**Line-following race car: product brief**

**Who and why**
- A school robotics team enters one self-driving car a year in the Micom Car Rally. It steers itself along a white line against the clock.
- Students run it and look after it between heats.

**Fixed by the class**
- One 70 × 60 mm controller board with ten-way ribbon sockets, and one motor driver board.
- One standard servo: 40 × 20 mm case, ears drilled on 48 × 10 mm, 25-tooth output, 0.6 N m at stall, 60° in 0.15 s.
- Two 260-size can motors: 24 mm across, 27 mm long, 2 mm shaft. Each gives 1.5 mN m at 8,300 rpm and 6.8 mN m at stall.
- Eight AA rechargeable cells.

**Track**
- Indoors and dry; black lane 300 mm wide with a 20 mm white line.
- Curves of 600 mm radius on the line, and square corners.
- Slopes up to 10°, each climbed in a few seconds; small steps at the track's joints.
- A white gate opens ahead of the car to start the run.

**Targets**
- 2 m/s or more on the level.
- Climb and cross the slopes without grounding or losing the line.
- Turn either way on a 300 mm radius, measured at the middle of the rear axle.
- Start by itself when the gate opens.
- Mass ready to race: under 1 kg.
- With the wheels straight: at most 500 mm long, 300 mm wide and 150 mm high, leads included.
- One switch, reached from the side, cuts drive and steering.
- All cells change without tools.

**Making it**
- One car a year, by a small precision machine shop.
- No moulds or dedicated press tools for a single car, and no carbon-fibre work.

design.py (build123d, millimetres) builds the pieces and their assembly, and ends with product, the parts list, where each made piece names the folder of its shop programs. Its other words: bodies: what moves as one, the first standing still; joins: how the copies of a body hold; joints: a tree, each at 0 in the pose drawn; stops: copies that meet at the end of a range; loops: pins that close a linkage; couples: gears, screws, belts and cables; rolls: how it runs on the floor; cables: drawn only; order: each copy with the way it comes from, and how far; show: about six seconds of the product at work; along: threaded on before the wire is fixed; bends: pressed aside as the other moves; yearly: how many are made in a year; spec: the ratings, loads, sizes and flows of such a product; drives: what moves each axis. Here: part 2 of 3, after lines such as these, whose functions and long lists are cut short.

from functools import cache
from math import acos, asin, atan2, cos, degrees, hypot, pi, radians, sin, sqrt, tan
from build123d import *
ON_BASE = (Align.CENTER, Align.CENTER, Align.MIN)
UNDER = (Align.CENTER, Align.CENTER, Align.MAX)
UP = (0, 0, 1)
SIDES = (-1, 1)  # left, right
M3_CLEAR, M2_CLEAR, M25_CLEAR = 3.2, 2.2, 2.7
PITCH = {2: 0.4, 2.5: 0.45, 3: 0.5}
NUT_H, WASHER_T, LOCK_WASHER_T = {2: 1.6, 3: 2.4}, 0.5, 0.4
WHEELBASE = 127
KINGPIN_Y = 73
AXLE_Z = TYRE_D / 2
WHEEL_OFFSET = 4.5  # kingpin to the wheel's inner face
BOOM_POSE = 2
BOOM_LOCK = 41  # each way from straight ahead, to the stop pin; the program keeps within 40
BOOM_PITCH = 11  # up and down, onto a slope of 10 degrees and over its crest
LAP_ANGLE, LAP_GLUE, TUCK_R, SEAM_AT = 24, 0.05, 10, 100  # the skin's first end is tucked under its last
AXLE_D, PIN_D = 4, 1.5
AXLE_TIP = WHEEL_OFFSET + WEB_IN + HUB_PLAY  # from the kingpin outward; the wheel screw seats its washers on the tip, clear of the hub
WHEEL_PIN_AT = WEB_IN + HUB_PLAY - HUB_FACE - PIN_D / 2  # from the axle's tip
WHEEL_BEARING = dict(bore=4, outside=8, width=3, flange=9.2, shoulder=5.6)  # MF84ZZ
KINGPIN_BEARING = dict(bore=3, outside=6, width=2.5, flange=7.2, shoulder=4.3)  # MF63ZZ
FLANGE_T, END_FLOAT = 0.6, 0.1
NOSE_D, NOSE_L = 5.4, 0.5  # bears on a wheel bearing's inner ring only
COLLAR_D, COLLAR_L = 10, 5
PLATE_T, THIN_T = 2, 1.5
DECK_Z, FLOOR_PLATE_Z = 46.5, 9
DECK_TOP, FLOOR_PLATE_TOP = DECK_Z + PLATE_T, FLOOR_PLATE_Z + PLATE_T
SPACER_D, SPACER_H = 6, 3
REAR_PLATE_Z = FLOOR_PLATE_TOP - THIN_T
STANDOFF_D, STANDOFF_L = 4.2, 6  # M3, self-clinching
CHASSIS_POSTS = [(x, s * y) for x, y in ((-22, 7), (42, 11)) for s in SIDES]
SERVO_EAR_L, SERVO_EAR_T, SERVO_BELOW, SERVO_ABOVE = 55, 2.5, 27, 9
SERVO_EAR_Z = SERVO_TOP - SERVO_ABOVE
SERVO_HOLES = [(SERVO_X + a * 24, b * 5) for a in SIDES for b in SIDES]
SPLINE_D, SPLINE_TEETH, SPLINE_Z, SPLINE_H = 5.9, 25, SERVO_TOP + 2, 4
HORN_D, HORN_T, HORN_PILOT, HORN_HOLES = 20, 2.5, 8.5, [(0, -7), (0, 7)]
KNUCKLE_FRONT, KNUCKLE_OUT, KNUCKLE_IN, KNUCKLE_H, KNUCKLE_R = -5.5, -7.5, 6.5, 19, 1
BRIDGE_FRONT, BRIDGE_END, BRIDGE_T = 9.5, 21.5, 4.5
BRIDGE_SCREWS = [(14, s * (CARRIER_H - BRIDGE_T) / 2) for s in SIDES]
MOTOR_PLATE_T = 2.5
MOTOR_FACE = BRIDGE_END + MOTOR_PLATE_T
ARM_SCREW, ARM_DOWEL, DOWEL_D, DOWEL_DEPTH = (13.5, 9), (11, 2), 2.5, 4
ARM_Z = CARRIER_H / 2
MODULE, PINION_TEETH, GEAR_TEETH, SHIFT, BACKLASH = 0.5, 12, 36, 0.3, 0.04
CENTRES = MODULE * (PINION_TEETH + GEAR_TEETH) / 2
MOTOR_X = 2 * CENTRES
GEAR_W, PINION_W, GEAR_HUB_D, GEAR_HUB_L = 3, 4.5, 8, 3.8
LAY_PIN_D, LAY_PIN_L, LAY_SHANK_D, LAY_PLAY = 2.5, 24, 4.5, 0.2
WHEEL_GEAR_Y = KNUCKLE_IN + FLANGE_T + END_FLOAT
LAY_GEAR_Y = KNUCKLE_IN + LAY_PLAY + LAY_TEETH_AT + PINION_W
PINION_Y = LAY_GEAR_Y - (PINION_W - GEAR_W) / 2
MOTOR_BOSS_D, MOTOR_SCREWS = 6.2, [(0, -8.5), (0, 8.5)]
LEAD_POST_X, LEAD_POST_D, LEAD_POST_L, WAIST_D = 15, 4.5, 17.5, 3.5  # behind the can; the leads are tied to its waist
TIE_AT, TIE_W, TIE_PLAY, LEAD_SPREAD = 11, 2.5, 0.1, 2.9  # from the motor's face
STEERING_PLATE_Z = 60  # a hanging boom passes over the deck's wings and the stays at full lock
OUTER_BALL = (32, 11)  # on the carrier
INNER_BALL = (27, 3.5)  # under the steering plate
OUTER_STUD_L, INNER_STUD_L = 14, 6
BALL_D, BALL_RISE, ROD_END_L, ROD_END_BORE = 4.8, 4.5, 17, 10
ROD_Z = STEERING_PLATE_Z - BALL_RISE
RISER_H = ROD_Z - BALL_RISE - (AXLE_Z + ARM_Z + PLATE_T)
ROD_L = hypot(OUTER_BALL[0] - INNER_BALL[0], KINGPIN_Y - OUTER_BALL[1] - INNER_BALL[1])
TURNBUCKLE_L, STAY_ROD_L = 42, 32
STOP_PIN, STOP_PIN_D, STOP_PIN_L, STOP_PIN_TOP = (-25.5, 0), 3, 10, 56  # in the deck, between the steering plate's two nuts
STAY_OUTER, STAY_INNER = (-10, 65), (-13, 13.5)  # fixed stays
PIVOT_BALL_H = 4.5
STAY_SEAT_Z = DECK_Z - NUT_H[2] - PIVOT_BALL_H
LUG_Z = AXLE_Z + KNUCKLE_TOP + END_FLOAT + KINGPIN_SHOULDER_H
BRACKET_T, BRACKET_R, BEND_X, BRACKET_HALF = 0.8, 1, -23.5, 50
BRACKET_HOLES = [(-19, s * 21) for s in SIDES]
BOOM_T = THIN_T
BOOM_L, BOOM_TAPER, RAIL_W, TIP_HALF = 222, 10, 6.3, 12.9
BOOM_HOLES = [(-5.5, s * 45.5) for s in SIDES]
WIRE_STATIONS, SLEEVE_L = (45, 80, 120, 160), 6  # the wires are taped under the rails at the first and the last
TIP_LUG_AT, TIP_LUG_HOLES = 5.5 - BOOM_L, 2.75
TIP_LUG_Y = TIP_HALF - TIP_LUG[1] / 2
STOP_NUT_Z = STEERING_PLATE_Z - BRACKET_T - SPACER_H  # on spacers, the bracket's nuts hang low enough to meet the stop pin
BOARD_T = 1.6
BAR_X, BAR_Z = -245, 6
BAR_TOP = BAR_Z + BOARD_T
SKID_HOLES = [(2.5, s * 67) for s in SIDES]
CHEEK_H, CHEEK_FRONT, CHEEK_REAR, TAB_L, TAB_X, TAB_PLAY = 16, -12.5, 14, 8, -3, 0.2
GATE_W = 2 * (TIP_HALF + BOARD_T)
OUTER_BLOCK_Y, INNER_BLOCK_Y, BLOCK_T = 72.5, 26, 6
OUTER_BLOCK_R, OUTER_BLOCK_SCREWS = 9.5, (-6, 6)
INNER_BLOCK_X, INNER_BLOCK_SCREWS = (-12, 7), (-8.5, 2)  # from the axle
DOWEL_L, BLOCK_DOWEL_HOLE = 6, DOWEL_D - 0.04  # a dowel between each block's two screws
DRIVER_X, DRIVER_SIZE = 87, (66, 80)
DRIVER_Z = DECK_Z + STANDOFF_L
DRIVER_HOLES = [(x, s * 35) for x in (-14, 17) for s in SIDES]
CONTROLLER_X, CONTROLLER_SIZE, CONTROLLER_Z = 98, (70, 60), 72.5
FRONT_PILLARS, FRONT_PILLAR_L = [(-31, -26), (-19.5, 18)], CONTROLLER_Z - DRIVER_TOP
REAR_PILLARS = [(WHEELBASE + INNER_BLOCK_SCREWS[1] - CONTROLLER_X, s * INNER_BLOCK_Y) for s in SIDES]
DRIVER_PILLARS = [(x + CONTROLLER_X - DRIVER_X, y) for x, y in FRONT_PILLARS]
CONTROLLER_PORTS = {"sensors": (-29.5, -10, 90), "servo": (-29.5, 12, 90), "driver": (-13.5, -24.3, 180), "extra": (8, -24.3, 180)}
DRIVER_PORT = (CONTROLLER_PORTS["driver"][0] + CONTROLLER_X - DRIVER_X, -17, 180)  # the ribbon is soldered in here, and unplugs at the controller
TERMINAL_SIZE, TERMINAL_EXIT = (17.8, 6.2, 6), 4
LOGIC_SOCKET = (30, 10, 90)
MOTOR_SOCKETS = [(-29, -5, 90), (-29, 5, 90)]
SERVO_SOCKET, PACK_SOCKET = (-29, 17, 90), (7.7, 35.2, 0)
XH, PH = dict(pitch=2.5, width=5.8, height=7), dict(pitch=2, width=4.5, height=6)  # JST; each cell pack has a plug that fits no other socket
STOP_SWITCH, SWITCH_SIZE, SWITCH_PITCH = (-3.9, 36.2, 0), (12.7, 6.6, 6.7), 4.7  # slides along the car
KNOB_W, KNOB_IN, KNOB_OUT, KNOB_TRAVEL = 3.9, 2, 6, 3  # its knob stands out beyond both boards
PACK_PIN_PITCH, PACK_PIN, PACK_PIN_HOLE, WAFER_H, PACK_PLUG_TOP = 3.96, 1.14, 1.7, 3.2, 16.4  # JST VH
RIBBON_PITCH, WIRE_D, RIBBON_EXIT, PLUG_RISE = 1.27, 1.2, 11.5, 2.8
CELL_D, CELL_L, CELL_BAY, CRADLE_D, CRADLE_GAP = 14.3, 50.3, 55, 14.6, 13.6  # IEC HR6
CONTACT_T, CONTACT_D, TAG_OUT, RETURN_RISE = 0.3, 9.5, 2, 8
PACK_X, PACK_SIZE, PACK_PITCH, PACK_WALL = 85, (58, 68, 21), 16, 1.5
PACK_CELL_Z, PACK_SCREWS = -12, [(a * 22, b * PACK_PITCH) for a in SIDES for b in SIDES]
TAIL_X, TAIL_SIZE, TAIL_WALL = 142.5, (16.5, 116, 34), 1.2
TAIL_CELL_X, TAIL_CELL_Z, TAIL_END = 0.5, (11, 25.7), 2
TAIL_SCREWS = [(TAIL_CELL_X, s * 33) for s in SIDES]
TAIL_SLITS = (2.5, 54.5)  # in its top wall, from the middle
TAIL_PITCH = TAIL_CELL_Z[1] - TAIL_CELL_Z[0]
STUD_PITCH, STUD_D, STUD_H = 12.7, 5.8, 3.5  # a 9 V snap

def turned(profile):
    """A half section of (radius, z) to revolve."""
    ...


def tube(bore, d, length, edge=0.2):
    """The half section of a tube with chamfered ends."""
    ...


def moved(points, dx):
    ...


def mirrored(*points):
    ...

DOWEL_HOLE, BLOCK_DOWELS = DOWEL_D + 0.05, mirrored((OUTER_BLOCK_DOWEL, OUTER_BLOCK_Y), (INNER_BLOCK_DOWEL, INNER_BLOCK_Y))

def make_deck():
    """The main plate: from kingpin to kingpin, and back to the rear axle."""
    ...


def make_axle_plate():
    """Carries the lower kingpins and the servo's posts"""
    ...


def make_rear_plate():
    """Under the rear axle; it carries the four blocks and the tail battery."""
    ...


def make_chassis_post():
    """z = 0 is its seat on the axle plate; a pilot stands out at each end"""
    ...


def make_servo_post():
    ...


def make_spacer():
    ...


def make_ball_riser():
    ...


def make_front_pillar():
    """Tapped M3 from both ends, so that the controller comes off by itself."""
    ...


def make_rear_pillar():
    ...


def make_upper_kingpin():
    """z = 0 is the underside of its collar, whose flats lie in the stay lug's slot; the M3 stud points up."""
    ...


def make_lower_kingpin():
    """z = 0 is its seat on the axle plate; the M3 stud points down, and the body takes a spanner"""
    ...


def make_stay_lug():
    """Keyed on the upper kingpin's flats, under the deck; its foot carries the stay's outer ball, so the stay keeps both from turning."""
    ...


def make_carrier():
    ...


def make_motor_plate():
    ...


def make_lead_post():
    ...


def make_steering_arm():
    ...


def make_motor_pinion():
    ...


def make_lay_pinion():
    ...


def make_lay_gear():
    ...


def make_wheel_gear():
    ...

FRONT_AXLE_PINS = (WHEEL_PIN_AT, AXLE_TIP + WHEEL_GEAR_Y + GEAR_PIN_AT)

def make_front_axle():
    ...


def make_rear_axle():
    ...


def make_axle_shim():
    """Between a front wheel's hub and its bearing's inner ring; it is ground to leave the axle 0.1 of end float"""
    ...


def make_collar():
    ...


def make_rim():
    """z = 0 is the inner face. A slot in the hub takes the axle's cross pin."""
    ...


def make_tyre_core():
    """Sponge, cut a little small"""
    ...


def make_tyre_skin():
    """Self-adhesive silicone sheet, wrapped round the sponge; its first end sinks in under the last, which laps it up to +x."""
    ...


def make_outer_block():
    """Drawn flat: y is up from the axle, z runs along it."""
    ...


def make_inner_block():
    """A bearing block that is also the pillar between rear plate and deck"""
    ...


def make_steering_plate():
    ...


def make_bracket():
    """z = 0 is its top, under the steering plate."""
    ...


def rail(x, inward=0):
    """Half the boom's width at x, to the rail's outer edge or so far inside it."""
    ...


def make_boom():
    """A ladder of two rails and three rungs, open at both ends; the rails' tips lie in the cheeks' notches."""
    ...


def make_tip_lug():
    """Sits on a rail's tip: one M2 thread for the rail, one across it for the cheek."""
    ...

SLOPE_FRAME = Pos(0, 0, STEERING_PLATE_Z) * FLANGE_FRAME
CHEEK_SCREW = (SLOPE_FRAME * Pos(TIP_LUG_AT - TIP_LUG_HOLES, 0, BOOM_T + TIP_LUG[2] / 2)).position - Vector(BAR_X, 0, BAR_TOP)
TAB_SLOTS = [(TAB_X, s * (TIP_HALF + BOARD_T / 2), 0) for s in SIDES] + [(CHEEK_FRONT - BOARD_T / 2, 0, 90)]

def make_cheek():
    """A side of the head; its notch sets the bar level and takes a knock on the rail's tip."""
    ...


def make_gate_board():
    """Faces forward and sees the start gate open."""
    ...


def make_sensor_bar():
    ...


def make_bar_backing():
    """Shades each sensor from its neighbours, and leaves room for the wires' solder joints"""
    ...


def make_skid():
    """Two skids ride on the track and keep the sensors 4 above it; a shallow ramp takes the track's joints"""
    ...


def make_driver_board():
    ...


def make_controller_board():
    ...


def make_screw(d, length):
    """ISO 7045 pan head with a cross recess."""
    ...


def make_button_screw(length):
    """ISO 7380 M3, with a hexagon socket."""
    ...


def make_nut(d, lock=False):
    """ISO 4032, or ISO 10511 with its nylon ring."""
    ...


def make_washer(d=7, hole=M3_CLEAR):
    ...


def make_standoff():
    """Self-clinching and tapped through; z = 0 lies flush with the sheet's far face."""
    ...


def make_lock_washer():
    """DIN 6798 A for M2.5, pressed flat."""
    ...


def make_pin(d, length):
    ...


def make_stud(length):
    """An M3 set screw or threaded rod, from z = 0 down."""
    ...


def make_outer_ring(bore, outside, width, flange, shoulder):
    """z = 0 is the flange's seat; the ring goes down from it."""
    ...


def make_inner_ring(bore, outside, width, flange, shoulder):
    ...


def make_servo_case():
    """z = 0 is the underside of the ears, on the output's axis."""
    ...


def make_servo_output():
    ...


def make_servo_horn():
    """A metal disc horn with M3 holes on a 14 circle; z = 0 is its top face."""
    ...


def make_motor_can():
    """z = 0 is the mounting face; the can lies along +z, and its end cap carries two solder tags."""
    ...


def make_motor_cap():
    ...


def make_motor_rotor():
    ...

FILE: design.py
def make_cable_tie():
    """Drawn tight round the lead post's waist and a motor's two leads."""
    length = 2 * LEAD_SPREAD + WIRE_D
    with BuildPart() as tie:
        with BuildSketch():
            SlotOverall(length + 1.2, WAIST_D + 1.2, rotation=90)
            with Locations((WAIST_D / 2 + 2.2, 0)):
                RectangleRounded(4, 4.4, 1)
                Rectangle(2, 2.6, mode=Mode.SUBTRACT)  # the head's slot
            SlotOverall(length, WAIST_D, rotation=90, mode=Mode.SUBTRACT)
        extrude(amount=TIE_W)
    return tie.part


def make_wire_sleeve():
    """Black tape, wound round a rail and the five wires under it; the rail runs along x."""
    half = RAIL_W * cos(radians(BOOM_TAPER)) / 2
    with BuildPart() as sleeve:
        with BuildSketch(Plane.YZ):
            inside = Polygon((-half, BOOM_T), (-half, 0), (-2.5, -3), (2.5, -3), (half, 0), (half, BOOM_T), align=None)
            offset(amount=0.2)
            add(inside, mode=Mode.SUBTRACT)
        extrude(amount=SLEEVE_L / 2, both=True)
    return sleeve.part


def make_rod_end(closed=True):
    """The ball's centre is the origin and the shank lies along +x; a closed cup is open downward only."""
    with BuildPart() as end:
        with Locations(Plane.YZ):
            Cylinder(2.5, ROD_END_L, align=ON_BASE)
        with Locations((0, 0, -1.5)):
            Cylinder(3.3, 4.8 if closed else 3, align=ON_BASE)
        if closed:
            fillet(end.edges().group_by(Axis.Z)[-1], 0.7)
        with Locations((0, 0, -1.5)):
            Cylinder(3.8, 2, align=UNDER, mode=Mode.SUBTRACT)
        if not closed:
            with Locations((0, 0, 1.5)):
                Cylinder(3.8, 2, align=ON_BASE, mode=Mode.SUBTRACT)
        Sphere(BALL_D / 2 + 0.03, mode=Mode.SUBTRACT)
        with Locations(Plane.YZ.offset(ROD_END_L)):
            Hole(3 / 2, depth=ROD_END_BORE)
    return end.part


def make_ball_stud(thread):
    with BuildPart() as stud:
        Sphere(BALL_D / 2)
        Cylinder(1.25, BALL_RISE, align=UNDER)
        with BuildSketch(Plane.XY.offset(-BALL_RISE)):
            RegularPolygon(2.25, 6, major_radius=False)
        extrude(amount=1.5)
        with Locations((0, 0, -BALL_RISE)):
            Cylinder(3 / 2, thread, align=UNDER)
    return stud.part


def make_pivot_ball():
    with BuildPart() as ball:
        Sphere(BALL_D / 2)
        Cylinder(1.6, PIVOT_BALL_H)
        Cylinder(BALL_D, PIVOT_BALL_H, mode=Mode.INTERSECT)
        Hole(2.05 / 2)
    return ball.part


def make_turnbuckle():
    with BuildPart() as rod:
        Cylinder(3 / 2, TURNBUCKLE_L)
        Cylinder(3.6 / 2, ROD_L - 2 * ROD_END_L - 5)
        with BuildSketch():
            RegularPolygon(2.1, 6, major_radius=False)
        extrude(amount=2, both=True)
    return rod.part


def make_cell():
    with BuildPart() as cell:
        revolve(turned([*tube(0, CELL_D, CELL_L - 1.2, 0.4)[:-1], (2.55, CELL_L - 1.2), (2.55, CELL_L), (0, CELL_L)]), axis=Axis.Z)
    return cell.part


PACK_CELLS = [Pos(0, (k - 1.5) * PACK_PITCH, PACK_CELL_Z) * Rot(0, 90 if k % 2 else -90, 0) * Pos(0, 0, CELL_BAY / 2 - CELL_L) for k in range(4)]
TAIL_BAY_Y = (TAIL_SIZE[1] - CELL_BAY) / 2 - TAIL_END
TAIL_CELLS = [Pos(TAIL_CELL_X, s * TAIL_BAY_Y, z) * Rot(turn, 0, 0) * Pos(0, 0, CELL_BAY / 2 - CELL_L) for s in SIDES for z, turn in zip(TAIL_CELL_Z, (90, -90))]


def facing(cell, pole, along):
    """The place of the contact at a cell's plus (1) or minus (-1) pole; z points at the cell."""
    axis = (cell * Pos(0, 0, 1)).position - cell.position
    return Plane(cell.position + axis * (CELL_L if pole > 0 else CELL_L - CELL_BAY), along, axis * -pole).location


@cache
def make_contact(spring, *path, width=CONTACT_D, rivet=0, stud=False):
    """A holder's contact: a disc, its strip along the path, its rivet through the wall, and the spring as a cell squeezes it."""
    with BuildPart() as contact:
        with BuildSketch():
            Circle(CONTACT_D / 2)
            for a, b in zip(((0, 0), *path), path):
                SlotCenterPoint(((a[0] + b[0]) / 2, (a[1] + b[1]) / 2), b, width)
        extrude(amount=-CONTACT_T)
        if spring:
            Cone(4.5, 2.5, CELL_BAY - CELL_L, align=ON_BASE)
        with Locations(((TAIL_PITCH - STUD_PITCH) / 2 * stud, 0)):
            if rivet:
                Cylinder(2, rivet, align=UNDER)
            if stud:
                with Locations((0, 0, -rivet)):
                    Cylinder(STUD_D / 2, STUD_H, align=UNDER)
    return contact.part


# Each holder's cells lie in series. name: (contact, its places)
TAG_Y = PACK_SIZE[1] / 2 + TAG_OUT
PACK_CONTACTS = {
    "bridge": (make_contact(True, (PACK_PITCH, 0)), [facing(cell, -1, (0, -1, 0)) for cell in PACK_CELLS[1:]]),
    "plus": (make_contact(False, (TAG_Y - 1.5 * PACK_PITCH, 0), width=2.5), [facing(PACK_CELLS[3], 1, (0, 1, 0))]),
    "minus": (make_contact(True, (0, -RETURN_RISE), (TAG_Y + 1.5 * PACK_PITCH, -RETURN_RISE), width=2.5), [facing(PACK_CELLS[0], -1, (0, 1, 0))]),
}
TAIL_CONTACTS = {
    "bridge": (make_contact(True, (TAIL_PITCH, 0)), [facing(TAIL_CELLS[2], -1, UP)]),
    "middle": (make_contact(True, rivet=2 * TAIL_BAY_Y - CELL_BAY), [facing(cell, -1, UP) for cell in TAIL_CELLS[::3]]),
    "plus": (make_contact(False, rivet=TAIL_END, stud=True), [facing(TAIL_CELLS[0], 1, UP)]),
    "minus": (make_contact(True, rivet=TAIL_END, stud=True), [facing(TAIL_CELLS[1], -1, (0, 0, -1))]),
}


def placed(holder, contact, places):
    return [holder * place * contact for place in places]


def make_pack_holder():
    """Four cells side by side, open downward; z = 0 is its back."""
    length, width, height = PACK_SIZE
    with BuildPart() as holder:
        Box(length, width, height, align=UNDER)
        with Locations((0, 0, -2)):
            Box(CELL_BAY, width - 2 * PACK_WALL, height, align=UNDER, mode=Mode.SUBTRACT)
        with Locations((-12, 0, -2), (12, 0, -2)):
            Box(5, width - 2 * PACK_WALL, 13, align=UNDER)  # the cradles' clips
        for cell in PACK_CELLS:
            with Locations((0, cell.position.Y, PACK_CELL_Z)):
                Cylinder(CRADLE_D / 2, CELL_BAY, rotation=(0, 90, 0), mode=Mode.SUBTRACT)
                Box(CELL_BAY, CRADLE_GAP, height, align=UNDER, mode=Mode.SUBTRACT)
        for contacts in PACK_CONTACTS.values():
            add(placed(Location(), *contacts), mode=Mode.SUBTRACT)
        with Locations(*PACK_SCREWS):
            Hole(M3_CLEAR / 2)
        with Locations(*[Pos(x, s * width / 2, z) * Rot(90, 0, 0) for x, z in ((-20, -11), (10, -11), (24, -9)) for s in SIDES]):
            Hole(2, depth=PACK_WALL)
    return holder.part


def make_tail_holder():
    """Two cells long and two high, open to the tail; z = 0 is the side it stands on."""
    depth, length, height = TAIL_SIZE
    with BuildPart() as holder:
        Box(depth, length, height, align=ON_BASE)
        fillet(holder.edges().filter_by(Axis.Y).group_by(Axis.Z)[-1], 1)
        with Locations(*[(TAIL_WALL, s * TAIL_BAY_Y, TAIL_WALL) for s in SIDES]):
            Box(depth, CELL_BAY, height - 2 * TAIL_WALL, align=ON_BASE, mode=Mode.SUBTRACT)
        with Locations(*[(-2.5, s * y, TAIL_WALL) for s in SIDES for y in (14, 46)]):
            Box(depth - 5, 5, height - 2 * TAIL_WALL, align=ON_BASE)  # the cradles' clips
        for cell in TAIL_CELLS:
            with Locations((cell.position.X, TAIL_BAY_Y if (cell * Pos(0, 0, CELL_L / 2)).position.Y > 0 else -TAIL_BAY_Y, cell.position.Z)):
                Cylinder(CRADLE_D / 2, CELL_BAY, rotation=(90, 0, 0), mode=Mode.SUBTRACT)
                Box(depth, CELL_BAY, CRADLE_GAP, align=(Align.MIN, Align.CENTER, Align.CENTER), mode=Mode.SUBTRACT)
        for contacts in TAIL_CONTACTS.values():
            add(placed(Location(), *contacts), mode=Mode.SUBTRACT)
        with Locations(*[(x + 5, y, height) for x, y in TAIL_SCREWS]):
            Box(16, 14, 2 * TAIL_WALL, align=UNDER, mode=Mode.SUBTRACT)  # finger notches
        with Locations(*[(depth / 2, s * y, height) for s in SIDES for y in TAIL_SLITS]):
            Box(depth, 1, TAIL_WALL, align=UNDER, mode=Mode.SUBTRACT)
        with Locations(*TAIL_SCREWS):
            Hole(M3_CLEAR / 2, depth=TAIL_WALL)
    return holder.part


def make_battery_snap():
    with BuildPart() as snap:
        with BuildSketch():
            SlotOverall(27, 15, rotation=90)
        extrude(amount=4.5)
        with Locations(*mirrored((0, STUD_PITCH / 2))):
            Hole(STUD_D / 2 - 0.02, depth=2)
    return snap.part


def make_ribbon_header():
    """A 2 x 5 box header at 2.54 pitch, with its keyway."""
    with BuildPart() as header:
        Box(20.3, 8.9, 8.8, align=ON_BASE)
        with Locations((0, 0, 2.4)):
            Box(17.6, 6.2, 8, align=ON_BASE, mode=Mode.SUBTRACT)
            Box(4.2, 5, 8, align=(Align.CENTER, Align.MAX, Align.MIN), mode=Mode.SUBTRACT)
    return header.part


def make_ribbon_plug():
    with BuildPart() as plug:
        with Locations((0, 0, 2.4)):
            Box(17.6, 6.22, RIBBON_EXIT, align=ON_BASE)
            Box(3.8, 4, 6, align=(Align.CENTER, Align.MAX, Align.MIN))
        with Locations((0, 0, 2.4 + RIBBON_EXIT)):
            with GridLocations(2.54, 2.54, 5, 2):
                Box(1, 1.4, 0.6, align=UNDER, mode=Mode.SUBTRACT)
    return plug.part


def make_ribbon_terminal():
    """A 2 x 5 transition connector: pressed on the ribbon and soldered into the board."""
    with BuildPart() as terminal:
        Box(*TERMINAL_SIZE, align=ON_BASE)
    return terminal.part


def make_stop_switch():
    """A right-angle slide switch; its knob points to +y."""
    with BuildPart() as switch:
        Box(*SWITCH_SIZE, align=ON_BASE)
        with Locations((0, SWITCH_SIZE[1] / 2, SWITCH_SIZE[2] / 2)):
            Box(KNOB_W + KNOB_TRAVEL, KNOB_IN, KNOB_W + 0.1, align=(Align.CENTER, Align.MAX, Align.CENTER), mode=Mode.SUBTRACT)
    return switch.part


def make_stop_knob():
    """Switched on, at the rear end of its slot."""
    with BuildPart() as knob:
        with Locations((KNOB_TRAVEL / 2, SWITCH_SIZE[1] / 2 - KNOB_IN, SWITCH_SIZE[2] / 2)):
            Box(KNOB_W, KNOB_IN + KNOB_OUT, KNOB_W, align=(Align.CENTER, Align.MIN, Align.CENTER))
    return knob.part


def make_socket(pins, pitch, width, height):
    """A shrouded wire-to-board header with a keyway."""
    length = (pins + 1) * pitch
    with BuildPart() as socket:
        Box(length, width, height, align=ON_BASE)
        with Locations((0, 0, 2)):
            Box(length - 1.6, width - 1.6, height, align=ON_BASE, mode=Mode.SUBTRACT)
            Box(1.4, width, height, align=(Align.CENTER, Align.MAX, Align.MIN), mode=Mode.SUBTRACT)
    return socket.part


def make_plug(pins, pitch, width, height):
    with BuildPart() as plug:
        with Locations((0, 0, 2)):
            Box((pins + 1) * pitch - 1.6, width - 1.58, height + PLUG_RISE - 2, align=ON_BASE)
            Box(1.2, width / 2 - 0.1, height - 2, align=(Align.CENTER, Align.MAX, Align.MIN))
    return plug.part


def make_pack_socket():
    with BuildPart() as socket:
        with Locations((0, 3.7, 0)):
            Box(7.86, 8.5, WAFER_H, align=(Align.CENTER, Align.MAX, Align.MIN))
            Box(5.5, 1.5, 9.4, align=(Align.CENTER, Align.MAX, Align.MIN))  # the wall that the latch takes
        with Locations(*[(s * PACK_PIN_PITCH / 2, 0, -3.7) for s in SIDES]):
            Box(PACK_PIN, PACK_PIN, 14.6, align=ON_BASE)
    return socket.part


def make_pack_plug():
    with BuildPart() as plug:
        with Locations((0, 2.1, WAFER_H)):
            Box(7.86, 6.3, PACK_PLUG_TOP - WAFER_H, align=(Align.CENTER, Align.MAX, Align.MIN))
        with Locations((0, 2.1, 9.6)):
            Box(4, 3, 5.4, align=(Align.CENTER, Align.MIN, Align.MIN))  # the latch
        with Locations(*[(s * PACK_PIN_PITCH / 2, 0, WAFER_H) for s in SIDES]):
            Box(PACK_PIN - 0.02, PACK_PIN - 0.02, 8.5, align=ON_BASE, mode=Mode.SUBTRACT)
    return plug.part


# ---------------------------------------------------------------- where things stand
def spot(place, *point):
    return list((place * Pos(*point)).position)


def way(place, *direction):
    return list(Vector(spot(place, *direction)) - place.position)


def carrier_turn(side):
    """The angle to which its tie rod holds a carrier."""
    x, y, _ = spot(BOOM, INNER_BALL[0], side * INNER_BALL[1], 0)
    inboard, arm = KINGPIN_Y - side * y, hypot(*OUTER_BALL)
    span = sqrt(x * x + inboard * inboard)
    opening = acos((arm * arm + span * span - ROD_L * ROD_L) / (2 * arm * span))
    return -side * degrees(atan2(inboard, x) - opening - atan2(OUTER_BALL[1], OUTER_BALL[0]))


def pointing(start, end):
    return Pos(*start) * Rot(0, 0, degrees(atan2(end[1] - start[1], end[0] - start[0])))


def between(start, end):
    """Half way from start to end, with z along the way."""
    return pointing([(a + b) / 2 for a, b in zip(start, end)], end) * ACROSS


def on(place, points, z):
    return [place * Pos(x, y, z) for x, y in points]


def seated(board, x, y, turn):
    return board * Pos(x, y, BOARD_T) * Rot(0, 0, turn)


FLIP, INBOARD, OUTBOARD, ACROSS = Rot(180, 0, 0), Rot(-90, 0, 0), Rot(90, 0, 0), Rot(0, 90, 0)
CAR, BOOM = Location(), Rot(0, 0, BOOM_POSE)
SLOPED, HEAD = BOOM * SLOPE_FRAME, BOOM * Pos(BAR_X, 0, 0)
STEERED = [Pos(0, s * KINGPIN_Y, AXLE_Z) * Rot(0, 0, carrier_turn(s)) for s in SIDES]  # upright
CARRIERS = [STEERED[0], STEERED[1] * FLIP]  # y inboard
REAR_HUBS = [Pos(WHEELBASE, -KINGPIN_Y, AXLE_Z), Pos(WHEELBASE, KINGPIN_Y, AXLE_Z) * FLIP]
HUBS = CARRIERS + REAR_HUBS
MOTORS = [c * Pos(MOTOR_X, MOTOR_FACE, 0) * INBOARD for c in CARRIERS]
OUTER_BALLS = [spot(c, OUTER_BALL[0], -s * OUTER_BALL[1], ROD_Z - AXLE_Z) for s, c in zip(SIDES, STEERED)]
INNER_BALLS = [spot(BOOM, INNER_BALL[0], s * INNER_BALL[1], ROD_Z) for s in SIDES]
STAYS = [[(x, s * y, STAY_SEAT_Z + PIVOT_BALL_H / 2) for x, y in (STAY_OUTER, STAY_INNER)] for s in SIDES]
DRIVER, CONTROLLER = Pos(DRIVER_X, 0, DRIVER_Z), Pos(CONTROLLER_X, 0, CONTROLLER_Z)
PACK, TAIL = Pos(PACK_X, 0, DECK_Z - SPACER_H), Pos(TAIL_X, 0, FLOOR_PLATE_TOP)
GATE = HEAD * Pos(CHEEK_FRONT, 0, BAR_TOP) * Rot(0, 0, -90) * OUTBOARD
PORTS, TERMINAL = [seated(CONTROLLER, *port) for port in CONTROLLER_PORTS.values()], seated(DRIVER, *DRIVER_PORT)
SOCKETS, INLET, SWITCH = [seated(DRIVER, *socket) for socket in MOTOR_SOCKETS], seated(CONTROLLER, *LOGIC_SOCKET), seated(DRIVER, *STOP_SWITCH)
SNAP = TAIL * Pos(TAIL_CELL_X, 2 - TAIL_SIZE[1] / 2 - STUD_H, sum(TAIL_CELL_Z) / 2) * OUTBOARD

if __name__ == "__main__":
    screws = {(d, length): make_screw(d, length) for d, length in ((2, 5), (2, 6), (2, 8), (2, 10), (2, 20), (2.5, 6), (3, 4), (3, 6), (3, 8), (3, 10), (3, 35))}
    nut, small_nut, lock_nut, washer = make_nut(3), make_nut(2), make_nut(3, lock=True), make_washer()
    spacer, post, cell, rim, core, skin = make_spacer(), make_servo_post(), make_cell(), make_rim(), make_tyre_core(), make_tyre_skin()
    cup, eye, pivot_ball, collar = make_rod_end(), make_rod_end(closed=False), make_pivot_ball(), make_collar()
    header, ribbon_plug = make_ribbon_header(), make_ribbon_plug()
    kingpins = mirrored((0, KINGPIN_Y))
    lugs = [pointing((*k, LUG_Z), outer) for k, (outer, _) in zip(kingpins, STAYS)]
    inner_blocks = mirrored(*[(WHEELBASE + x, INNER_BLOCK_Y) for x in INNER_BLOCK_SCREWS])
    outer_blocks = mirrored(*[(WHEELBASE + x, OUTER_BLOCK_Y) for x in OUTER_BLOCK_SCREWS])
    kingpin_seats = [c * turn * Pos(0, 0, KNUCKLE_H / 2) for c in STEERED for turn in (CAR, FLIP)]
    rear_seats = [Pos(WHEELBASE, s * y, AXLE_Z) * Rot(0, 0, 90 + 90 * s * facing) * OUTBOARD * Pos(0, 0, BLOCK_T / 2)
                  for s in SIDES for y, facing in ((OUTER_BLOCK_Y, -1), (INNER_BLOCK_Y, 1))]
    wheel_seats = [c * seat for c in CARRIERS for seat in (Pos(0, KNUCKLE_OUT, 0) * OUTBOARD, Pos(0, KNUCKLE_IN, 0) * INBOARD)] + rear_seats
    collars = [seat * Pos(0, 0, FLANGE_T + END_FLOAT / 2) for seat in rear_seats]
    wheels = [h * Pos(0, -WHEEL_OFFSET, 0) * OUTBOARD for h in HUBS]
    axles = [h * Pos(0, -AXLE_TIP, 0) * INBOARD for h in HUBS]
    half_tooth = Rot(0, 0, 180 / PINION_TEETH)
    tip_lugs = [SLOPED * Pos(TIP_LUG_AT, s * TIP_LUG_Y, BOOM_T) for s in SIDES]

    assembly = Compound(children=[
        Pos(0, 0, DECK_Z) * make_deck(),  # Deck-1
        Pos(0, 0, FLOOR_PLATE_Z) * make_axle_plate(),  # Axle plate-1
        *[p * post for p in on(CAR, SERVO_HOLES, FLOOR_PLATE_TOP)],  # Servo post
        *[p * FLIP * screws[3, 8] for p in on(CAR, SERVO_HOLES, FLOOR_PLATE_Z)],  # Post screw
        Pos(0, 0, SERVO_EAR_Z) * make_servo_case(),  # Servo case-1
        *[p * screws[3, 8] for p in on(CAR, SERVO_HOLES, SERVO_EAR_Z + SERVO_EAR_T)],  # Servo screw
        *[p * make_chassis_post() for p in on(CAR, CHASSIS_POSTS, FLOOR_PLATE_TOP)],  # Chassis post
        *[p * turn * make_button_screw(8) for z, turn in ((FLOOR_PLATE_Z, FLIP), (DECK_TOP, CAR)) for p in on(CAR, CHASSIS_POSTS, z)],  # Chassis screw
        Pos(*STOP_PIN, STOP_PIN_TOP - STOP_PIN_L) * make_pin(STOP_PIN_D, STOP_PIN_L),  # Stop pin-1
        *[p * spacer for p in on(PACK, PACK_SCREWS, 0) + on(BOOM, BRACKET_HOLES, STOP_NUT_Z)],  # Spacer
        *[p * make_lower_kingpin() for p in on(CAR, kingpins, FLOOR_PLATE_TOP)],  # Lower kingpin
        *[p * FLIP * lock_nut for p in on(CAR, kingpins, FLOOR_PLATE_Z)],  # Kingpin nut
        *[p * make_upper_kingpin() for p in lugs],  # Upper kingpin
        *[p * make_stay_lug() for p in lugs],  # Stay lug
        *[p * washer for p in on(CAR, kingpins, DECK_TOP)],  # Kingpin washer
        *[p * lock_nut for p in on(CAR, kingpins, DECK_TOP + WASHER_T)],  # Kingpin lock nut
        *[pointing(a, b) * eye for stay in STAYS for a, b in (stay, stay[::-1])],  # Stay end
        *[Pos(*end) * pivot_ball for stay in STAYS for end in stay],  # Stay ball
        *[between(a, b) * Pos(0, 0, STAY_ROD_L / 2) * make_stud(STAY_ROD_L) for a, b in STAYS],  # Stay rod
        *[p * screws[2, 8] for p in on(CAR, mirrored(STAY_OUTER), STAY_SEAT_Z + PIVOT_BALL_H)],  # Outer stay screw
        *[p * screws[2, 10] for p in on(CAR, mirrored(STAY_INNER), DECK_TOP)],  # Inner stay screw
        *[p * small_nut for z in (DECK_Z, STAY_SEAT_Z) for p in on(CAR, mirrored(STAY_INNER), z - NUT_H[2])],  # Stay nut

        *[c * make_carrier() for c in CARRIERS],  # Carrier
        *[p * make_outer_ring(**KINGPIN_BEARING) for p in kingpin_seats],  # Kingpin outer ring
        *[p * make_inner_ring(**KINGPIN_BEARING) for p in kingpin_seats],  # Kingpin inner ring
        *[p * make_outer_ring(**WHEEL_BEARING) for p in wheel_seats],  # Wheel outer ring
        *[p * make_inner_ring(**WHEEL_BEARING) for p in wheel_seats],  # Wheel inner ring
        *[c * Pos(CENTRES, MOTOR_FACE - 0.5 - LAY_PIN_L, 0) * INBOARD * make_pin(LAY_PIN_D, LAY_PIN_L) for c in CARRIERS],  # Lay pin
        *[c * Pos(CENTRES, KNUCKLE_IN + LAY_PLAY, 0) * INBOARD * half_tooth * make_lay_pinion() for c in CARRIERS],  # Lay pinion
        *[c * Pos(CENTRES, LAY_GEAR_Y, 0) * INBOARD * make_lay_gear() for c in CARRIERS],  # Lay gear
        *[c * Pos(0, WHEEL_GEAR_Y, 0) * INBOARD * make_wheel_gear() for c in CARRIERS],  # Wheel gear
        *[a * Pos(-GEAR_HUB_D / 2, 0, FRONT_AXLE_PINS[1]) * ACROSS * make_pin(PIN_D, GEAR_HUB_D) for a in axles[:2]],  # Gear pin
        *[c * Pos(0, BRIDGE_END, 0) * INBOARD * make_motor_plate() for c in CARRIERS],  # Motor plate
        *[c * Pos(x, MOTOR_FACE, z) * INBOARD * screws[2, 6] for c in CARRIERS for x, z in BRIDGE_SCREWS],  # Bridge screw
        *[m * make_motor_can() for m in MOTORS],  # Motor can
        *[m * make_motor_cap() for m in MOTORS],  # Motor cap
        *[m * make_motor_rotor() for m in MOTORS],  # Motor rotor
        *[p * FLIP * screws[2, 5] for m in MOTORS for p in on(m, MOTOR_SCREWS, -MOTOR_PLATE_T)],  # Motor screw
        *[c * Pos(MOTOR_X, PINION_Y, 0) * INBOARD * half_tooth * make_motor_pinion() for c in CARRIERS],  # Motor pinion
        *[m * Pos(LEAD_POST_X, 0, 0) * make_lead_post() for m in MOTORS],  # Lead post
        *[m * Pos(LEAD_POST_X, 0, LEAD_POST_L) * screws[2, 20] for m in MOTORS],  # Lead post screw
        *[m * Pos(LEAD_POST_X, 0, TIE_AT) * make_cable_tie() for m in MOTORS],  # Cable tie
        *[c * Pos(0, 0, -s * (ARM_Z + PLATE_T / 2) - PLATE_T / 2) * make_steering_arm() for s, c in zip(SIDES, CARRIERS)],  # Steering arm
        *[c * Pos(ARM_DOWEL[0], -s * ARM_DOWEL[1], ARM_Z - DOWEL_DEPTH) * make_pin(DOWEL_D, DOWEL_L) for s, c in zip(SIDES, STEERED)],  # Arm dowel
        *[c * Pos(ARM_SCREW[0], -s * ARM_SCREW[1], ARM_Z + PLATE_T) * screws[3, 6] for s, c in zip(SIDES, STEERED)],  # Arm screw
        *[Pos(x, y, z - BALL_RISE - RISER_H) * make_ball_riser() for x, y, z in OUTER_BALLS],  # Ball riser
        *[Pos(*ball) * make_ball_stud(OUTER_STUD_L) for ball in OUTER_BALLS],  # Outer ball stud
        *[Pos(x, y, AXLE_Z + ARM_Z) * FLIP * lock_nut for x, y, _ in OUTER_BALLS],  # Outer ball nut
        *[pointing(a, b) * cup for a, b in zip(OUTER_BALLS, INNER_BALLS)],  # Outer rod end

        *[between(a, b) * make_turnbuckle() for a, b in zip(OUTER_BALLS, INNER_BALLS)],  # Turnbuckle
        *[pointing(b, a) * FLIP * cup for a, b in zip(OUTER_BALLS, INNER_BALLS)],  # Inner rod end
        *[Pos(*ball) * BOOM * FLIP * make_ball_stud(INNER_STUD_L) for ball in INNER_BALLS],  # Inner ball stud
        *[p * lock_nut for p in on(BOOM, mirrored(INNER_BALL), STEERING_PLATE_Z + THIN_T)],  # Inner ball nut

        *[a * make_front_axle() for a in axles[:2]],  # Front axle
        *[a * make_rear_axle() for a in axles[2:]],  # Rear axle
        *[p * Pos(0, 0, FLANGE_T) * make_axle_shim() for p in wheel_seats[:4:2]],  # Axle shim
        *[a * Pos(-5, 0, WHEEL_PIN_AT) * ACROSS * make_pin(PIN_D, 10) for a in axles],  # Wheel pin
        *[w * rim for w in wheels],  # Rim
        *[w * core for w in wheels],  # Tyre core
        *[w * Rot(0, 0, -s * SEAM_AT) * skin for w, s in zip(wheels, 2 * SIDES)],  # Tyre skin
        *[a * FLIP * make_washer(6, M25_CLEAR) for a in axles],  # Wheel washer
        *[a * FLIP * Pos(0, 0, WASHER_T) * make_lock_washer() for a in axles],  # Lock washer
        *[a * FLIP * Pos(0, 0, WASHER_T + LOCK_WASHER_T) * screws[2.5, 6] for a in axles],  # Wheel screw
        Pos(WHEELBASE, 0, REAR_PLATE_Z) * make_rear_plate(),  # Rear plate-1
        *[Pos(WHEELBASE, s * OUTER_BLOCK_Y + BLOCK_T / 2, AXLE_Z) * OUTBOARD * make_outer_block() for s in SIDES],  # Outer block
        *[Pos(WHEELBASE, s * INNER_BLOCK_Y + BLOCK_T / 2, AXLE_Z) * OUTBOARD * make_inner_block() for s in SIDES],  # Inner block
        *[p * FLIP * screws[3, 8] for p in on(CAR, outer_blocks + inner_blocks, REAR_PLATE_Z)],  # Block screw
        *[p * make_pin(DOWEL_D, DOWEL_L) for p in on(CAR, moved(BLOCK_DOWELS, WHEELBASE), REAR_PLATE_Z)],  # Block dowel
        *[p * screws[3, 8] for p in on(CAR, inner_blocks[:2], DECK_TOP)],  # Deck screw
        *[p * collar for p in collars],  # Collar
        *[p * Pos(0, AXLE_D / 2 + 3, NOSE_L + COLLAR_L / 2) * INBOARD * make_stud(3) for p in collars],  # Set screw

        BOOM * Pos(0, 0, SPLINE_Z) * make_servo_output(),  # Servo output-1
        BOOM * Pos(0, 0, STEERING_PLATE_Z) * make_servo_horn(),  # Servo horn-1
        BOOM * Pos(0, 0, SPLINE_Z + SPLINE_H + 1) * screws[3, 6],  # Spline screw-1
        BOOM * Pos(0, 0, STEERING_PLATE_Z) * make_steering_plate(),  # Steering plate-1
        *[p * screws[3, 4] for p in on(BOOM, HORN_HOLES, STEERING_PLATE_Z + THIN_T)],  # Horn screw
        BOOM * Pos(0, 0, STEERING_PLATE_Z) * make_bracket(),  # Bracket-1
        SLOPED * make_boom(),  # Boom-1
        *[p * screws[3, 10] for p in on(BOOM, BRACKET_HOLES, STEERING_PLATE_Z + THIN_T)],  # Bracket screw
        *[p * screws[3, 8] for p in on(SLOPED, BOOM_HOLES, BOOM_T)],  # Boom screw
        *[p * FLIP * washer for p in on(SLOPED, BOOM_HOLES, -BRACKET_T)],  # Boom washer
        *[p * FLIP * lock_nut for p in on(BOOM, BRACKET_HOLES, STOP_NUT_Z) + on(SLOPED, BOOM_HOLES, -BRACKET_T - WASHER_T)],  # Bracket nut
        *[SLOPED * Pos(-x, s * rail(-x, RAIL_W / 2)) * Rot(0, 0, s * BOOM_TAPER) * make_wire_sleeve() for x in WIRE_STATIONS[::3] for s in SIDES],  # Wire sleeve
        *[p * make_tip_lug() for p in tip_lugs],  # Tip lug
        *[p * Pos(TIP_LUG_HOLES, 0, -BOOM_T) * FLIP * screws[2, 6] for p in tip_lugs],  # Lug screw
        *[HEAD * Pos(CHEEK_SCREW.X, s * GATE_W / 2, BAR_TOP + CHEEK_SCREW.Z) * Rot(-s * 90, 0, 0) * screws[2, 6] for s in SIDES],  # Cheek screw
        *[HEAD * Pos(0, y + BOARD_T / 2, BAR_TOP) * OUTBOARD * make_cheek() for _, y, _ in TAB_SLOTS[:2]],  # Cheek
        GATE * make_gate_board(),  # Gate board-1
        HEAD * Pos(0, 0, BAR_Z) * make_sensor_bar(),  # Sensor bar-1
        HEAD * Pos(0, 0, BAR_Z - THIN_T) * make_bar_backing(),  # Bar backing-1
        *[p * make_skid() for p in on(HEAD, SKID_HOLES, BAR_Z - THIN_T)],  # Skid
        *[p * screws[2, 6] for p in on(HEAD, SKID_HOLES, BAR_TOP)],  # Skid screw

        PACK * make_pack_holder(),  # Motor cell holder-1
        *placed(PACK, *PACK_CONTACTS["bridge"]),  # Pack bridge contact
        *placed(PACK, *PACK_CONTACTS["plus"]),  # Pack plus contact
        *placed(PACK, *PACK_CONTACTS["minus"]),  # Pack minus contact
        *[p * make_button_screw(10) for p in on(CAR, moved(PACK_SCREWS, PACK_X), DECK_TOP)],  # Holder screw
        *[p * FLIP * nut for p in on(PACK, PACK_SCREWS, -2)],  # Holder nut
        TAIL * make_tail_holder(),  # Tail cell holder-1
        *placed(TAIL, *TAIL_CONTACTS["bridge"]),  # Tail bridge contact
        *placed(TAIL, *TAIL_CONTACTS["middle"]),  # Tail middle contact
        *placed(TAIL, *TAIL_CONTACTS["plus"]),  # Tail plus contact
        *placed(TAIL, *TAIL_CONTACTS["minus"]),  # Tail minus contact
        *[p * screws[3, 6] for p in on(TAIL, TAIL_SCREWS, TAIL_WALL)],  # Tail screw
        *[p * FLIP * nut for p in on(TAIL, TAIL_SCREWS, -THIN_T)],  # Tail nut
        *[p * cell for p in [PACK * c for c in PACK_CELLS] + [TAIL * c for c in TAIL_CELLS]],  # Cell
        SNAP * make_battery_snap(),  # Battery snap-1
        DRIVER * make_driver_board(),  # Driver board-1
        *[p * washer for p in on(DRIVER, DRIVER_HOLES, BOARD_T)],  # Driver washer
        *[p * screws[3, 6] for p in on(DRIVER, DRIVER_HOLES, BOARD_T + WASHER_T)],  # Driver screw
        *[p * make_standoff() for p in on(DRIVER, DRIVER_HOLES, -STANDOFF_L)],  # Driver standoff
        CONTROLLER * make_controller_board(),  # Controller board-1
        *[p * make_front_pillar() for p in on(DRIVER, DRIVER_PILLARS, BOARD_T)],  # Front pillar
        *[p * screws[3, 8] for p in [q * FLIP for q in on(DRIVER, DRIVER_PILLARS, 0)] + on(CONTROLLER, FRONT_PILLARS, BOARD_T)],  # Front pillar screw
        *[p * make_rear_pillar() for p in on(CAR, inner_blocks[2:], DECK_TOP)],  # Rear pillar
        *[p * screws[3, 35] for p in on(CONTROLLER, REAR_PILLARS, BOARD_T)],  # Rear pillar screw
        *[p * header for p in PORTS],  # Ribbon header
        *[p * ribbon_plug for p in PORTS],  # Ribbon plug
        TERMINAL * make_ribbon_terminal(),  # Ribbon terminal-1
        *[p * make_socket(2, **XH) for p in SOCKETS],  # Lead socket
        *[p * make_plug(2, **XH) for p in SOCKETS],  # Lead plug
        INLET * make_socket(2, **PH),  # Logic socket-1
        INLET * make_plug(2, **PH),  # Logic plug-1
        seated(DRIVER, *SERVO_SOCKET) * make_socket(3, **XH),  # Servo socket-1
        seated(DRIVER, *SERVO_SOCKET) * make_plug(3, **XH),  # Servo plug-1
        SWITCH * make_stop_switch(),  # Stop switch-1
        SWITCH * make_stop_knob(),  # Stop knob-1
        seated(DRIVER, *PACK_SOCKET) * make_pack_socket(),  # Pack socket-1
        seated(DRIVER, *PACK_SOCKET) * make_pack_plug(),  # Pack plug-1
    ])


# ---------------------------------------------------------------- the product
def copies(piece, *numbers):
    return [f"{piece}-{n}" for n in numbers]


def first(count, *pieces):
    return [f"{piece}-{n + 1}" for piece in pieces for n in range(count)]


def made(name, material, finish, **more):
    return {name: {"folder": name.lower().replace(" ", "_"), "material": material, "finish": finish, **more}}


def bought(what, *names, **more):
    return {name: {"bought": what, **more} for name in names}


def thread(d, start, end, male=False):
    return {"male": male, "d": d, "pitch": PITCH[d], "from": list(start), "to": list(end)}


LAMINATE, ACETAL, ALUMINIUM, STAINLESS, BRASS = "phenolic laminate", "acetal (POM)", "aluminium 6061-T6", "stainless steel 303", "brass C360"
TAPE, BLACK, WHITE, GREY_LINK = "#2b2927 plastic", "black plastic", "white plastic", "#4a4b55 plastic"
ANODISED, PLATE = "#1c1c1e anodised aluminium", "#2b2927 anodised aluminium"
ROD_END_THREAD = [thread(3, (ROD_END_L, 0, 0), (ROD_END_L - ROD_END_BORE, 0, 0))]
MOTOR = "can motor RC-260RA-18130, 4.5 V 2 A at stall, with knurled shaft and noise capacitor"
PACK_HOLDER, TAIL_HOLDER = "cell holder 4 x AA, side by side, 4.8 V, with solder tags", "cell holder 4 x AA, long, 4.8 V, with snap studs"
SERVO = "standard servo, metal gears, ball-raced, 4.8 V 1 A, 0.6 N m"

pieces = {
    **made("Deck", ALUMINIUM, PLATE), **made("Axle plate", ALUMINIUM, PLATE), **made("Rear plate", ALUMINIUM, PLATE),
    **made("Steering plate", ALUMINIUM, PLATE), **made("Steering arm", ALUMINIUM, PLATE), **made("Boom", ALUMINIUM, PLATE),
    **made("Bar backing", LAMINATE, BLACK), **made("Cheek", LAMINATE, "#1f4a32 plastic"),
    **made("Bracket", "PC", "#c8789f plastic", flexible=True),
    **made("Carrier", ALUMINIUM, ANODISED), **made("Motor plate", ALUMINIUM, ANODISED), **made("Lead post", ALUMINIUM, ANODISED),
    **made("Stay lug", ALUMINIUM, ANODISED), **made("Tip lug", ALUMINIUM, "aluminium"),
    **made("Servo post", ALUMINIUM, "aluminium"), **made("Chassis post", ALUMINIUM, "aluminium"), **made("Ball riser", ACETAL, BLACK), **made("Spacer", ACETAL, BLACK),
    **made("Front pillar", ACETAL, WHITE), **made("Rear pillar", ACETAL, WHITE), **made("Skid", ACETAL, WHITE),
    **made("Upper kingpin", STAINLESS, "stainless steel"), **made("Lower kingpin", STAINLESS, "stainless steel"),
    **made("Front axle", STAINLESS, "stainless steel"), **made("Rear axle", STAINLESS, "stainless steel"),
    **made("Collar", STAINLESS, "stainless steel"), **made("Axle shim", BRASS, "brass"),
    **made("Motor pinion", BRASS, "brass"), **made("Lay pinion", BRASS, "brass"), **made("Lay gear", ACETAL, BLACK), **made("Wheel gear", ACETAL, BLACK),
    **made("Outer block", ACETAL, BLACK), **made("Inner block", ACETAL, BLACK),
    **made("Rim", "ABS", "#d8d8d2 plastic"), **made("Tyre core", "foam", "black foam"), **made("Tyre skin", "silicone", "#14161c plastic"),
    **made("Controller board", "FR4", "#237a44 plastic"), **made("Driver board", "FR4", "#1a7040 plastic"),
    **made("Gate board", "FR4", "#1f4a32 plastic"), **made("Sensor bar", "FR4", "#cf9468 plastic"),  # the bar's colour is copper under clear lacquer
    **bought("ISO7045 M2x5", "Motor screw"), **bought("ISO7045 M2x6", "Bridge screw", "Lug screw", "Skid screw"),
    **bought("ISO7045 M2x6", "Cheek screw", finish="blackened steel"),
    **bought("ISO7045 M2x8", "Outer stay screw"), **bought("ISO7045 M2x10", "Inner stay screw"),
    **bought("ISO7045 M2.5x6", "Wheel screw", finish="blackened steel"), **bought("ISO7045 M3x4", "Horn screw"),
    **bought("ISO7045 M3x6", "Arm screw", "Tail screw", "Driver screw"), **bought("ISO7045 M3x6", "Spline screw", finish="blackened steel"),
    **bought("ISO7045 M3x8", "Post screw", "Block screw", "Deck screw", "Servo screw", "Boom screw", "Front pillar screw"), **bought("ISO7045 M3x10", "Bracket screw"),
    **bought("ISO7380 M3x8", "Chassis screw"), **bought("ISO7380 M3x10", "Holder screw"), **bought("ISO7045 M3x35", "Rear pillar screw"),
    **bought("ISO4032 M3", "Holder nut", "Tail nut"), **bought(f"STANDOFF M3x{STANDOFF_L}", "Driver standoff"),
    **bought("ISO4032 M2", "Stay nut"), **bought("ISO7089 M3", "Kingpin washer", "Driver washer", "Boom washer"), **bought("ISO7089 M2.5", "Wheel washer"),
    **bought("ISO10511 M3", "Kingpin lock nut", "Kingpin nut", "Outer ball nut", "Inner ball nut", "Bracket nut"),
    **bought("ISO4026 M3x3", "Set screw"), **bought(f"ROD M3x{STAY_ROD_L}", "Stay rod", finish="blackened steel"),
    **bought("ISO2338 2.5x24", "Lay pin"), **bought("ISO2338 2.5x6", "Arm dowel", "Block dowel"), **bought("ISO2338 3x10", "Stop pin"), **bought("ISO7045 M2x20", "Lead post screw"),
    **bought("serrated lock washer DIN 6798 A 2.7", "Lock washer", material="spring steel", finish="zinc steel"),
    **bought("spring pin ISO 8752 1.5 x 8", "Gear pin", material="spring steel", finish="blackened steel"),
    **bought("spring pin ISO 8752 1.5 x 10", "Wheel pin", material="spring steel", finish="blackened steel"),
    **bought("flanged ball bearing MF63ZZ, 3 x 6 x 2.5", "Kingpin outer ring", "Kingpin inner ring", material="bearing steel 100Cr6", finish="steel"),
    **bought("flanged ball bearing MF84ZZ, 4 x 8 x 3", "Wheel outer ring", "Wheel inner ring", material="bearing steel 100Cr6", finish="steel"),
    **bought(SERVO, "Servo case", finish=BLACK, grams=44),
    **bought(SERVO, "Servo output", finish="brass", grams=2, threads=[thread(3, (0, 0, SPLINE_H), (0, 0, SPLINE_H - 6))]),
    **bought("disc horn, 25 teeth", "Servo horn", material=ALUMINIUM, finish="aluminium", threads=[thread(3, (*h, 0), (*h, -HORN_T)) for h in HORN_HOLES]),
    **bought(MOTOR, "Motor can", finish="zinc steel", grams=24, threads=[thread(2, (*h, 0), (*h, 3.5)) for h in MOTOR_SCREWS]),
    **bought(MOTOR, "Motor cap", finish=BLACK, grams=3), **bought(MOTOR, "Motor rotor", finish="steel", grams=0.8),
    **bought("cable tie 2.5 x 100", "Cable tie", material="PA6", finish="#d9d6c8 plastic", flexible=True),
    **bought("insulating tape 6 wide", "Wire sleeve", material="PVC", finish=TAPE, flexible=True),
    **bought("ball link M3, 4.8 ball on a long stud", "Outer rod end", material="PA6", finish=GREY_LINK, threads=ROD_END_THREAD),
    **bought("ball link M3, 4.8 ball on a long stud", "Outer ball stud", material="steel C45", finish="blackened steel",
             threads=[thread(3, (0, 0, -BALL_RISE), (0, 0, -BALL_RISE - OUTER_STUD_L), male=True)]),
    **bought("ball link M3, 4.8 ball on a short stud", "Inner rod end", material="PA6", finish=GREY_LINK, threads=ROD_END_THREAD),
    **bought("ball link M3, 4.8 ball on a short stud", "Inner ball stud", material="steel C45", finish="zinc steel",
             threads=[thread(3, (0, 0, -BALL_RISE), (0, 0, -BALL_RISE - INNER_STUD_L), male=True)]),
    **bought("rod end M3 with a 4.8 pivot ball", "Stay end", material="PA6", finish="#30323e plastic", threads=ROD_END_THREAD),
    **bought("rod end M3 with a 4.8 pivot ball", "Stay ball", material="steel C45", finish="zinc steel"),
    **bought("turnbuckle M3 x 42, right and left hand", "Turnbuckle", material="aluminium 7075-T6", finish="#1e96d2 anodised aluminium",
             threads=[thread(3, (0, 0, s * TURNBUCKLE_L / 2), (0, 0, s * (TURNBUCKLE_L / 2 - ROD_END_BORE)), male=True) for s in SIDES]),
    **bought("CELL AA", "Cell", finish="#c9b26a paint", grams=26),
    **bought(PACK_HOLDER, "Motor cell holder", material="PP", finish="#8d9096 plastic", grams=15),
    **bought(PACK_HOLDER, "Pack bridge contact", "Pack minus contact", material="spring steel", finish="nickel", grams=0.6),
    **bought(PACK_HOLDER, "Pack plus contact", material="spring steel", finish="nickel"),
    **bought(TAIL_HOLDER, "Tail cell holder", material="PP", finish="#26262a plastic", grams=13),
    **bought(TAIL_HOLDER, *[f"Tail {name} contact" for name in TAIL_CONTACTS], material="spring steel", finish="nickel", grams=0.6),
    **bought("battery snap connector with leads", "Battery snap", material="PP", finish="#4f5a68 plastic", grams=2),
    **bought("box header 2 x 5, 2.54 pitch", "Ribbon header", material="PBT-GF30", finish=BLACK, grams=1.2),
    **bought("IDC ribbon socket 2 x 5", "Ribbon plug", material="PBT-GF30", finish="#2c2c30 plastic", grams=1.3),
    **bought("header B2B-XH, 3 A", "Lead socket", material="PA6", finish=WHITE), **bought("plug XHP-2, 3 A", "Lead plug", material="PA6", finish=WHITE),
    **bought("header B2B-PH, 2 A", "Logic socket", material="PA6", finish=WHITE), **bought("plug PHR-2, 2 A", "Logic plug", material="PA6", finish=WHITE),
    **bought("IDC transition connector 2 x 5, for soldering", "Ribbon terminal", material="PBT-GF30", finish=BLACK, grams=0.8),
    **bought("right-angle slide switch, 6 A", "Stop switch", "Stop knob", material="PA6", finish=BLACK),
    **bought("header B3B-XH, 3 A", "Servo socket", material="PA6", finish=WHITE), **bought("plug XHP-3, 3 A", "Servo plug", material="PA6", finish=WHITE),
    **bought("header B2P-VH, 10 A", "Pack socket", material="PA6", finish="#c9772c plastic"),
    **bought("plug VHR-2N, 10 A", "Pack plug", material="PA6", finish="#c9772c plastic"),
}

bodies = {
    "frame": [],
    "steering": ["Servo output-1", "Servo horn-1", "Spline screw-1", "Steering plate-1", "Bracket-1", *copies("Spacer", 5, 6),
                 *first(2, "Horn screw", "Inner ball stud", "Inner ball nut", "Bracket screw", "Bracket nut")],
    "boom": ["Boom-1", "Gate board-1", "Sensor bar-1", "Bar backing-1", *copies("Bracket nut", 3, 4), *first(4, "Wire sleeve"),
             *first(2, "Boom screw", "Boom washer", "Tip lug", "Lug screw", "Cheek screw", "Cheek", "Skid", "Skid screw")],
    "stop knob": ["Stop knob-1"],
}
LOCKS = [s * BOOM_LOCK - BOOM_POSE for s in SIDES]
joints = [
    {"name": "steer", "type": "hinge", "on": "frame", "moves": "steering", "at": [0, 0, STEERING_PLATE_Z], "axis": UP, "range": LOCKS},
    {"name": "boom pitch", "type": "hinge", "on": "steering", "moves": "boom", "at": spot(SLOPED, 0, 0, -BRACKET_T / 2), "axis": way(BOOM, 0, 1, 0),
     "range": [-BOOM_PITCH, BOOM_PITCH], "flexes": "Bracket-1", "holds_by": "load", "lifted": True},
    {"name": "stop switch", "type": "slide", "on": "frame", "moves": "stop knob", "at": spot(SWITCH, KNOB_TRAVEL / 2, SWITCH_SIZE[1] / 2, SWITCH_SIZE[2] / 2), "axis": [-1, 0, 0],
     "range": [0, KNOB_TRAVEL], "holds_by": ["Stop switch-1", "Stop knob-1"]},
]
stops = [*[{"joint": "steer", "at": at, "between": [nut, "Stop pin-1"]} for at, nut in zip(LOCKS, first(2, "Bracket nut"))],
         *[{"joint": "stop switch", "at": at, "between": ["Stop knob-1", "Stop switch-1"]} for at in (0, KNOB_TRAVEL)]]
# The servo turns 60 degrees in 0.15 s. A motor gives 1.5 mN m at 8300 rpm, where it is most efficient; 9 : 1 at 85% makes that 2.6 m/s.
# It stalls at 6.8 mN m behind its fuse. A slope of 10 degrees asks 0.019 N m of each wheel: 0.85 A for a second, which motor and fuse bear for a minute.
drives = [{"joint": "steer", "by": ["Servo case-1", "Servo output-1"], "rated": 0.2, "peak": 0.6, "speed": 400}]
joins = [*[[pressed, "Deck-1", "press"] for pressed in ("Stop pin-1", *first(4, "Driver standoff"))],
         *[[dowel, block, "press"] for dowel, block in zip(first(4, "Block dowel"), first(2, "Outer block", "Inner block"))],
         *[[part, "Driver board-1", "solder"] for part in ("Ribbon terminal-1", "Stop switch-1")],
         ["Bar backing-1", "Sensor bar-1", "glue"], ["Gate board-1", "Sensor bar-1", "glue"],
         *[["Battery snap-1", f"Tail {pole} contact-1", "press"] for pole in ("plus", "minus")], *[[sleeve, "Boom-1", "tie"] for sleeve in first(4, "Wire sleeve")],
         *[[cheek, board, "glue"] for cheek in first(2, "Cheek") for board in ("Sensor bar-1", "Gate board-1")],
         *[[f"Cell-{n}", "Motor cell holder-1" if n <= 4 else "Tail cell holder-1", "snap"] for n in range(1, 9)]]
CONNECTORS = {"Controller board-1": [*[(f"Ribbon header-{n}", f"Ribbon plug-{n}") for n in (1, 2, 3, 4)], ("Logic socket-1", "Logic plug-1")],
              "Driver board-1": [*[(f"Lead socket-{n}", f"Lead plug-{n}") for n in (1, 2)],
                                 ("Servo socket-1", "Servo plug-1"), ("Pack socket-1", "Pack plug-1")]}
for board, pairs in CONNECTORS.items():
    joins += [join for socket, plug in pairs for join in ([socket, board, "solder"], [plug, socket, "press"])]
loops, couples = [], []
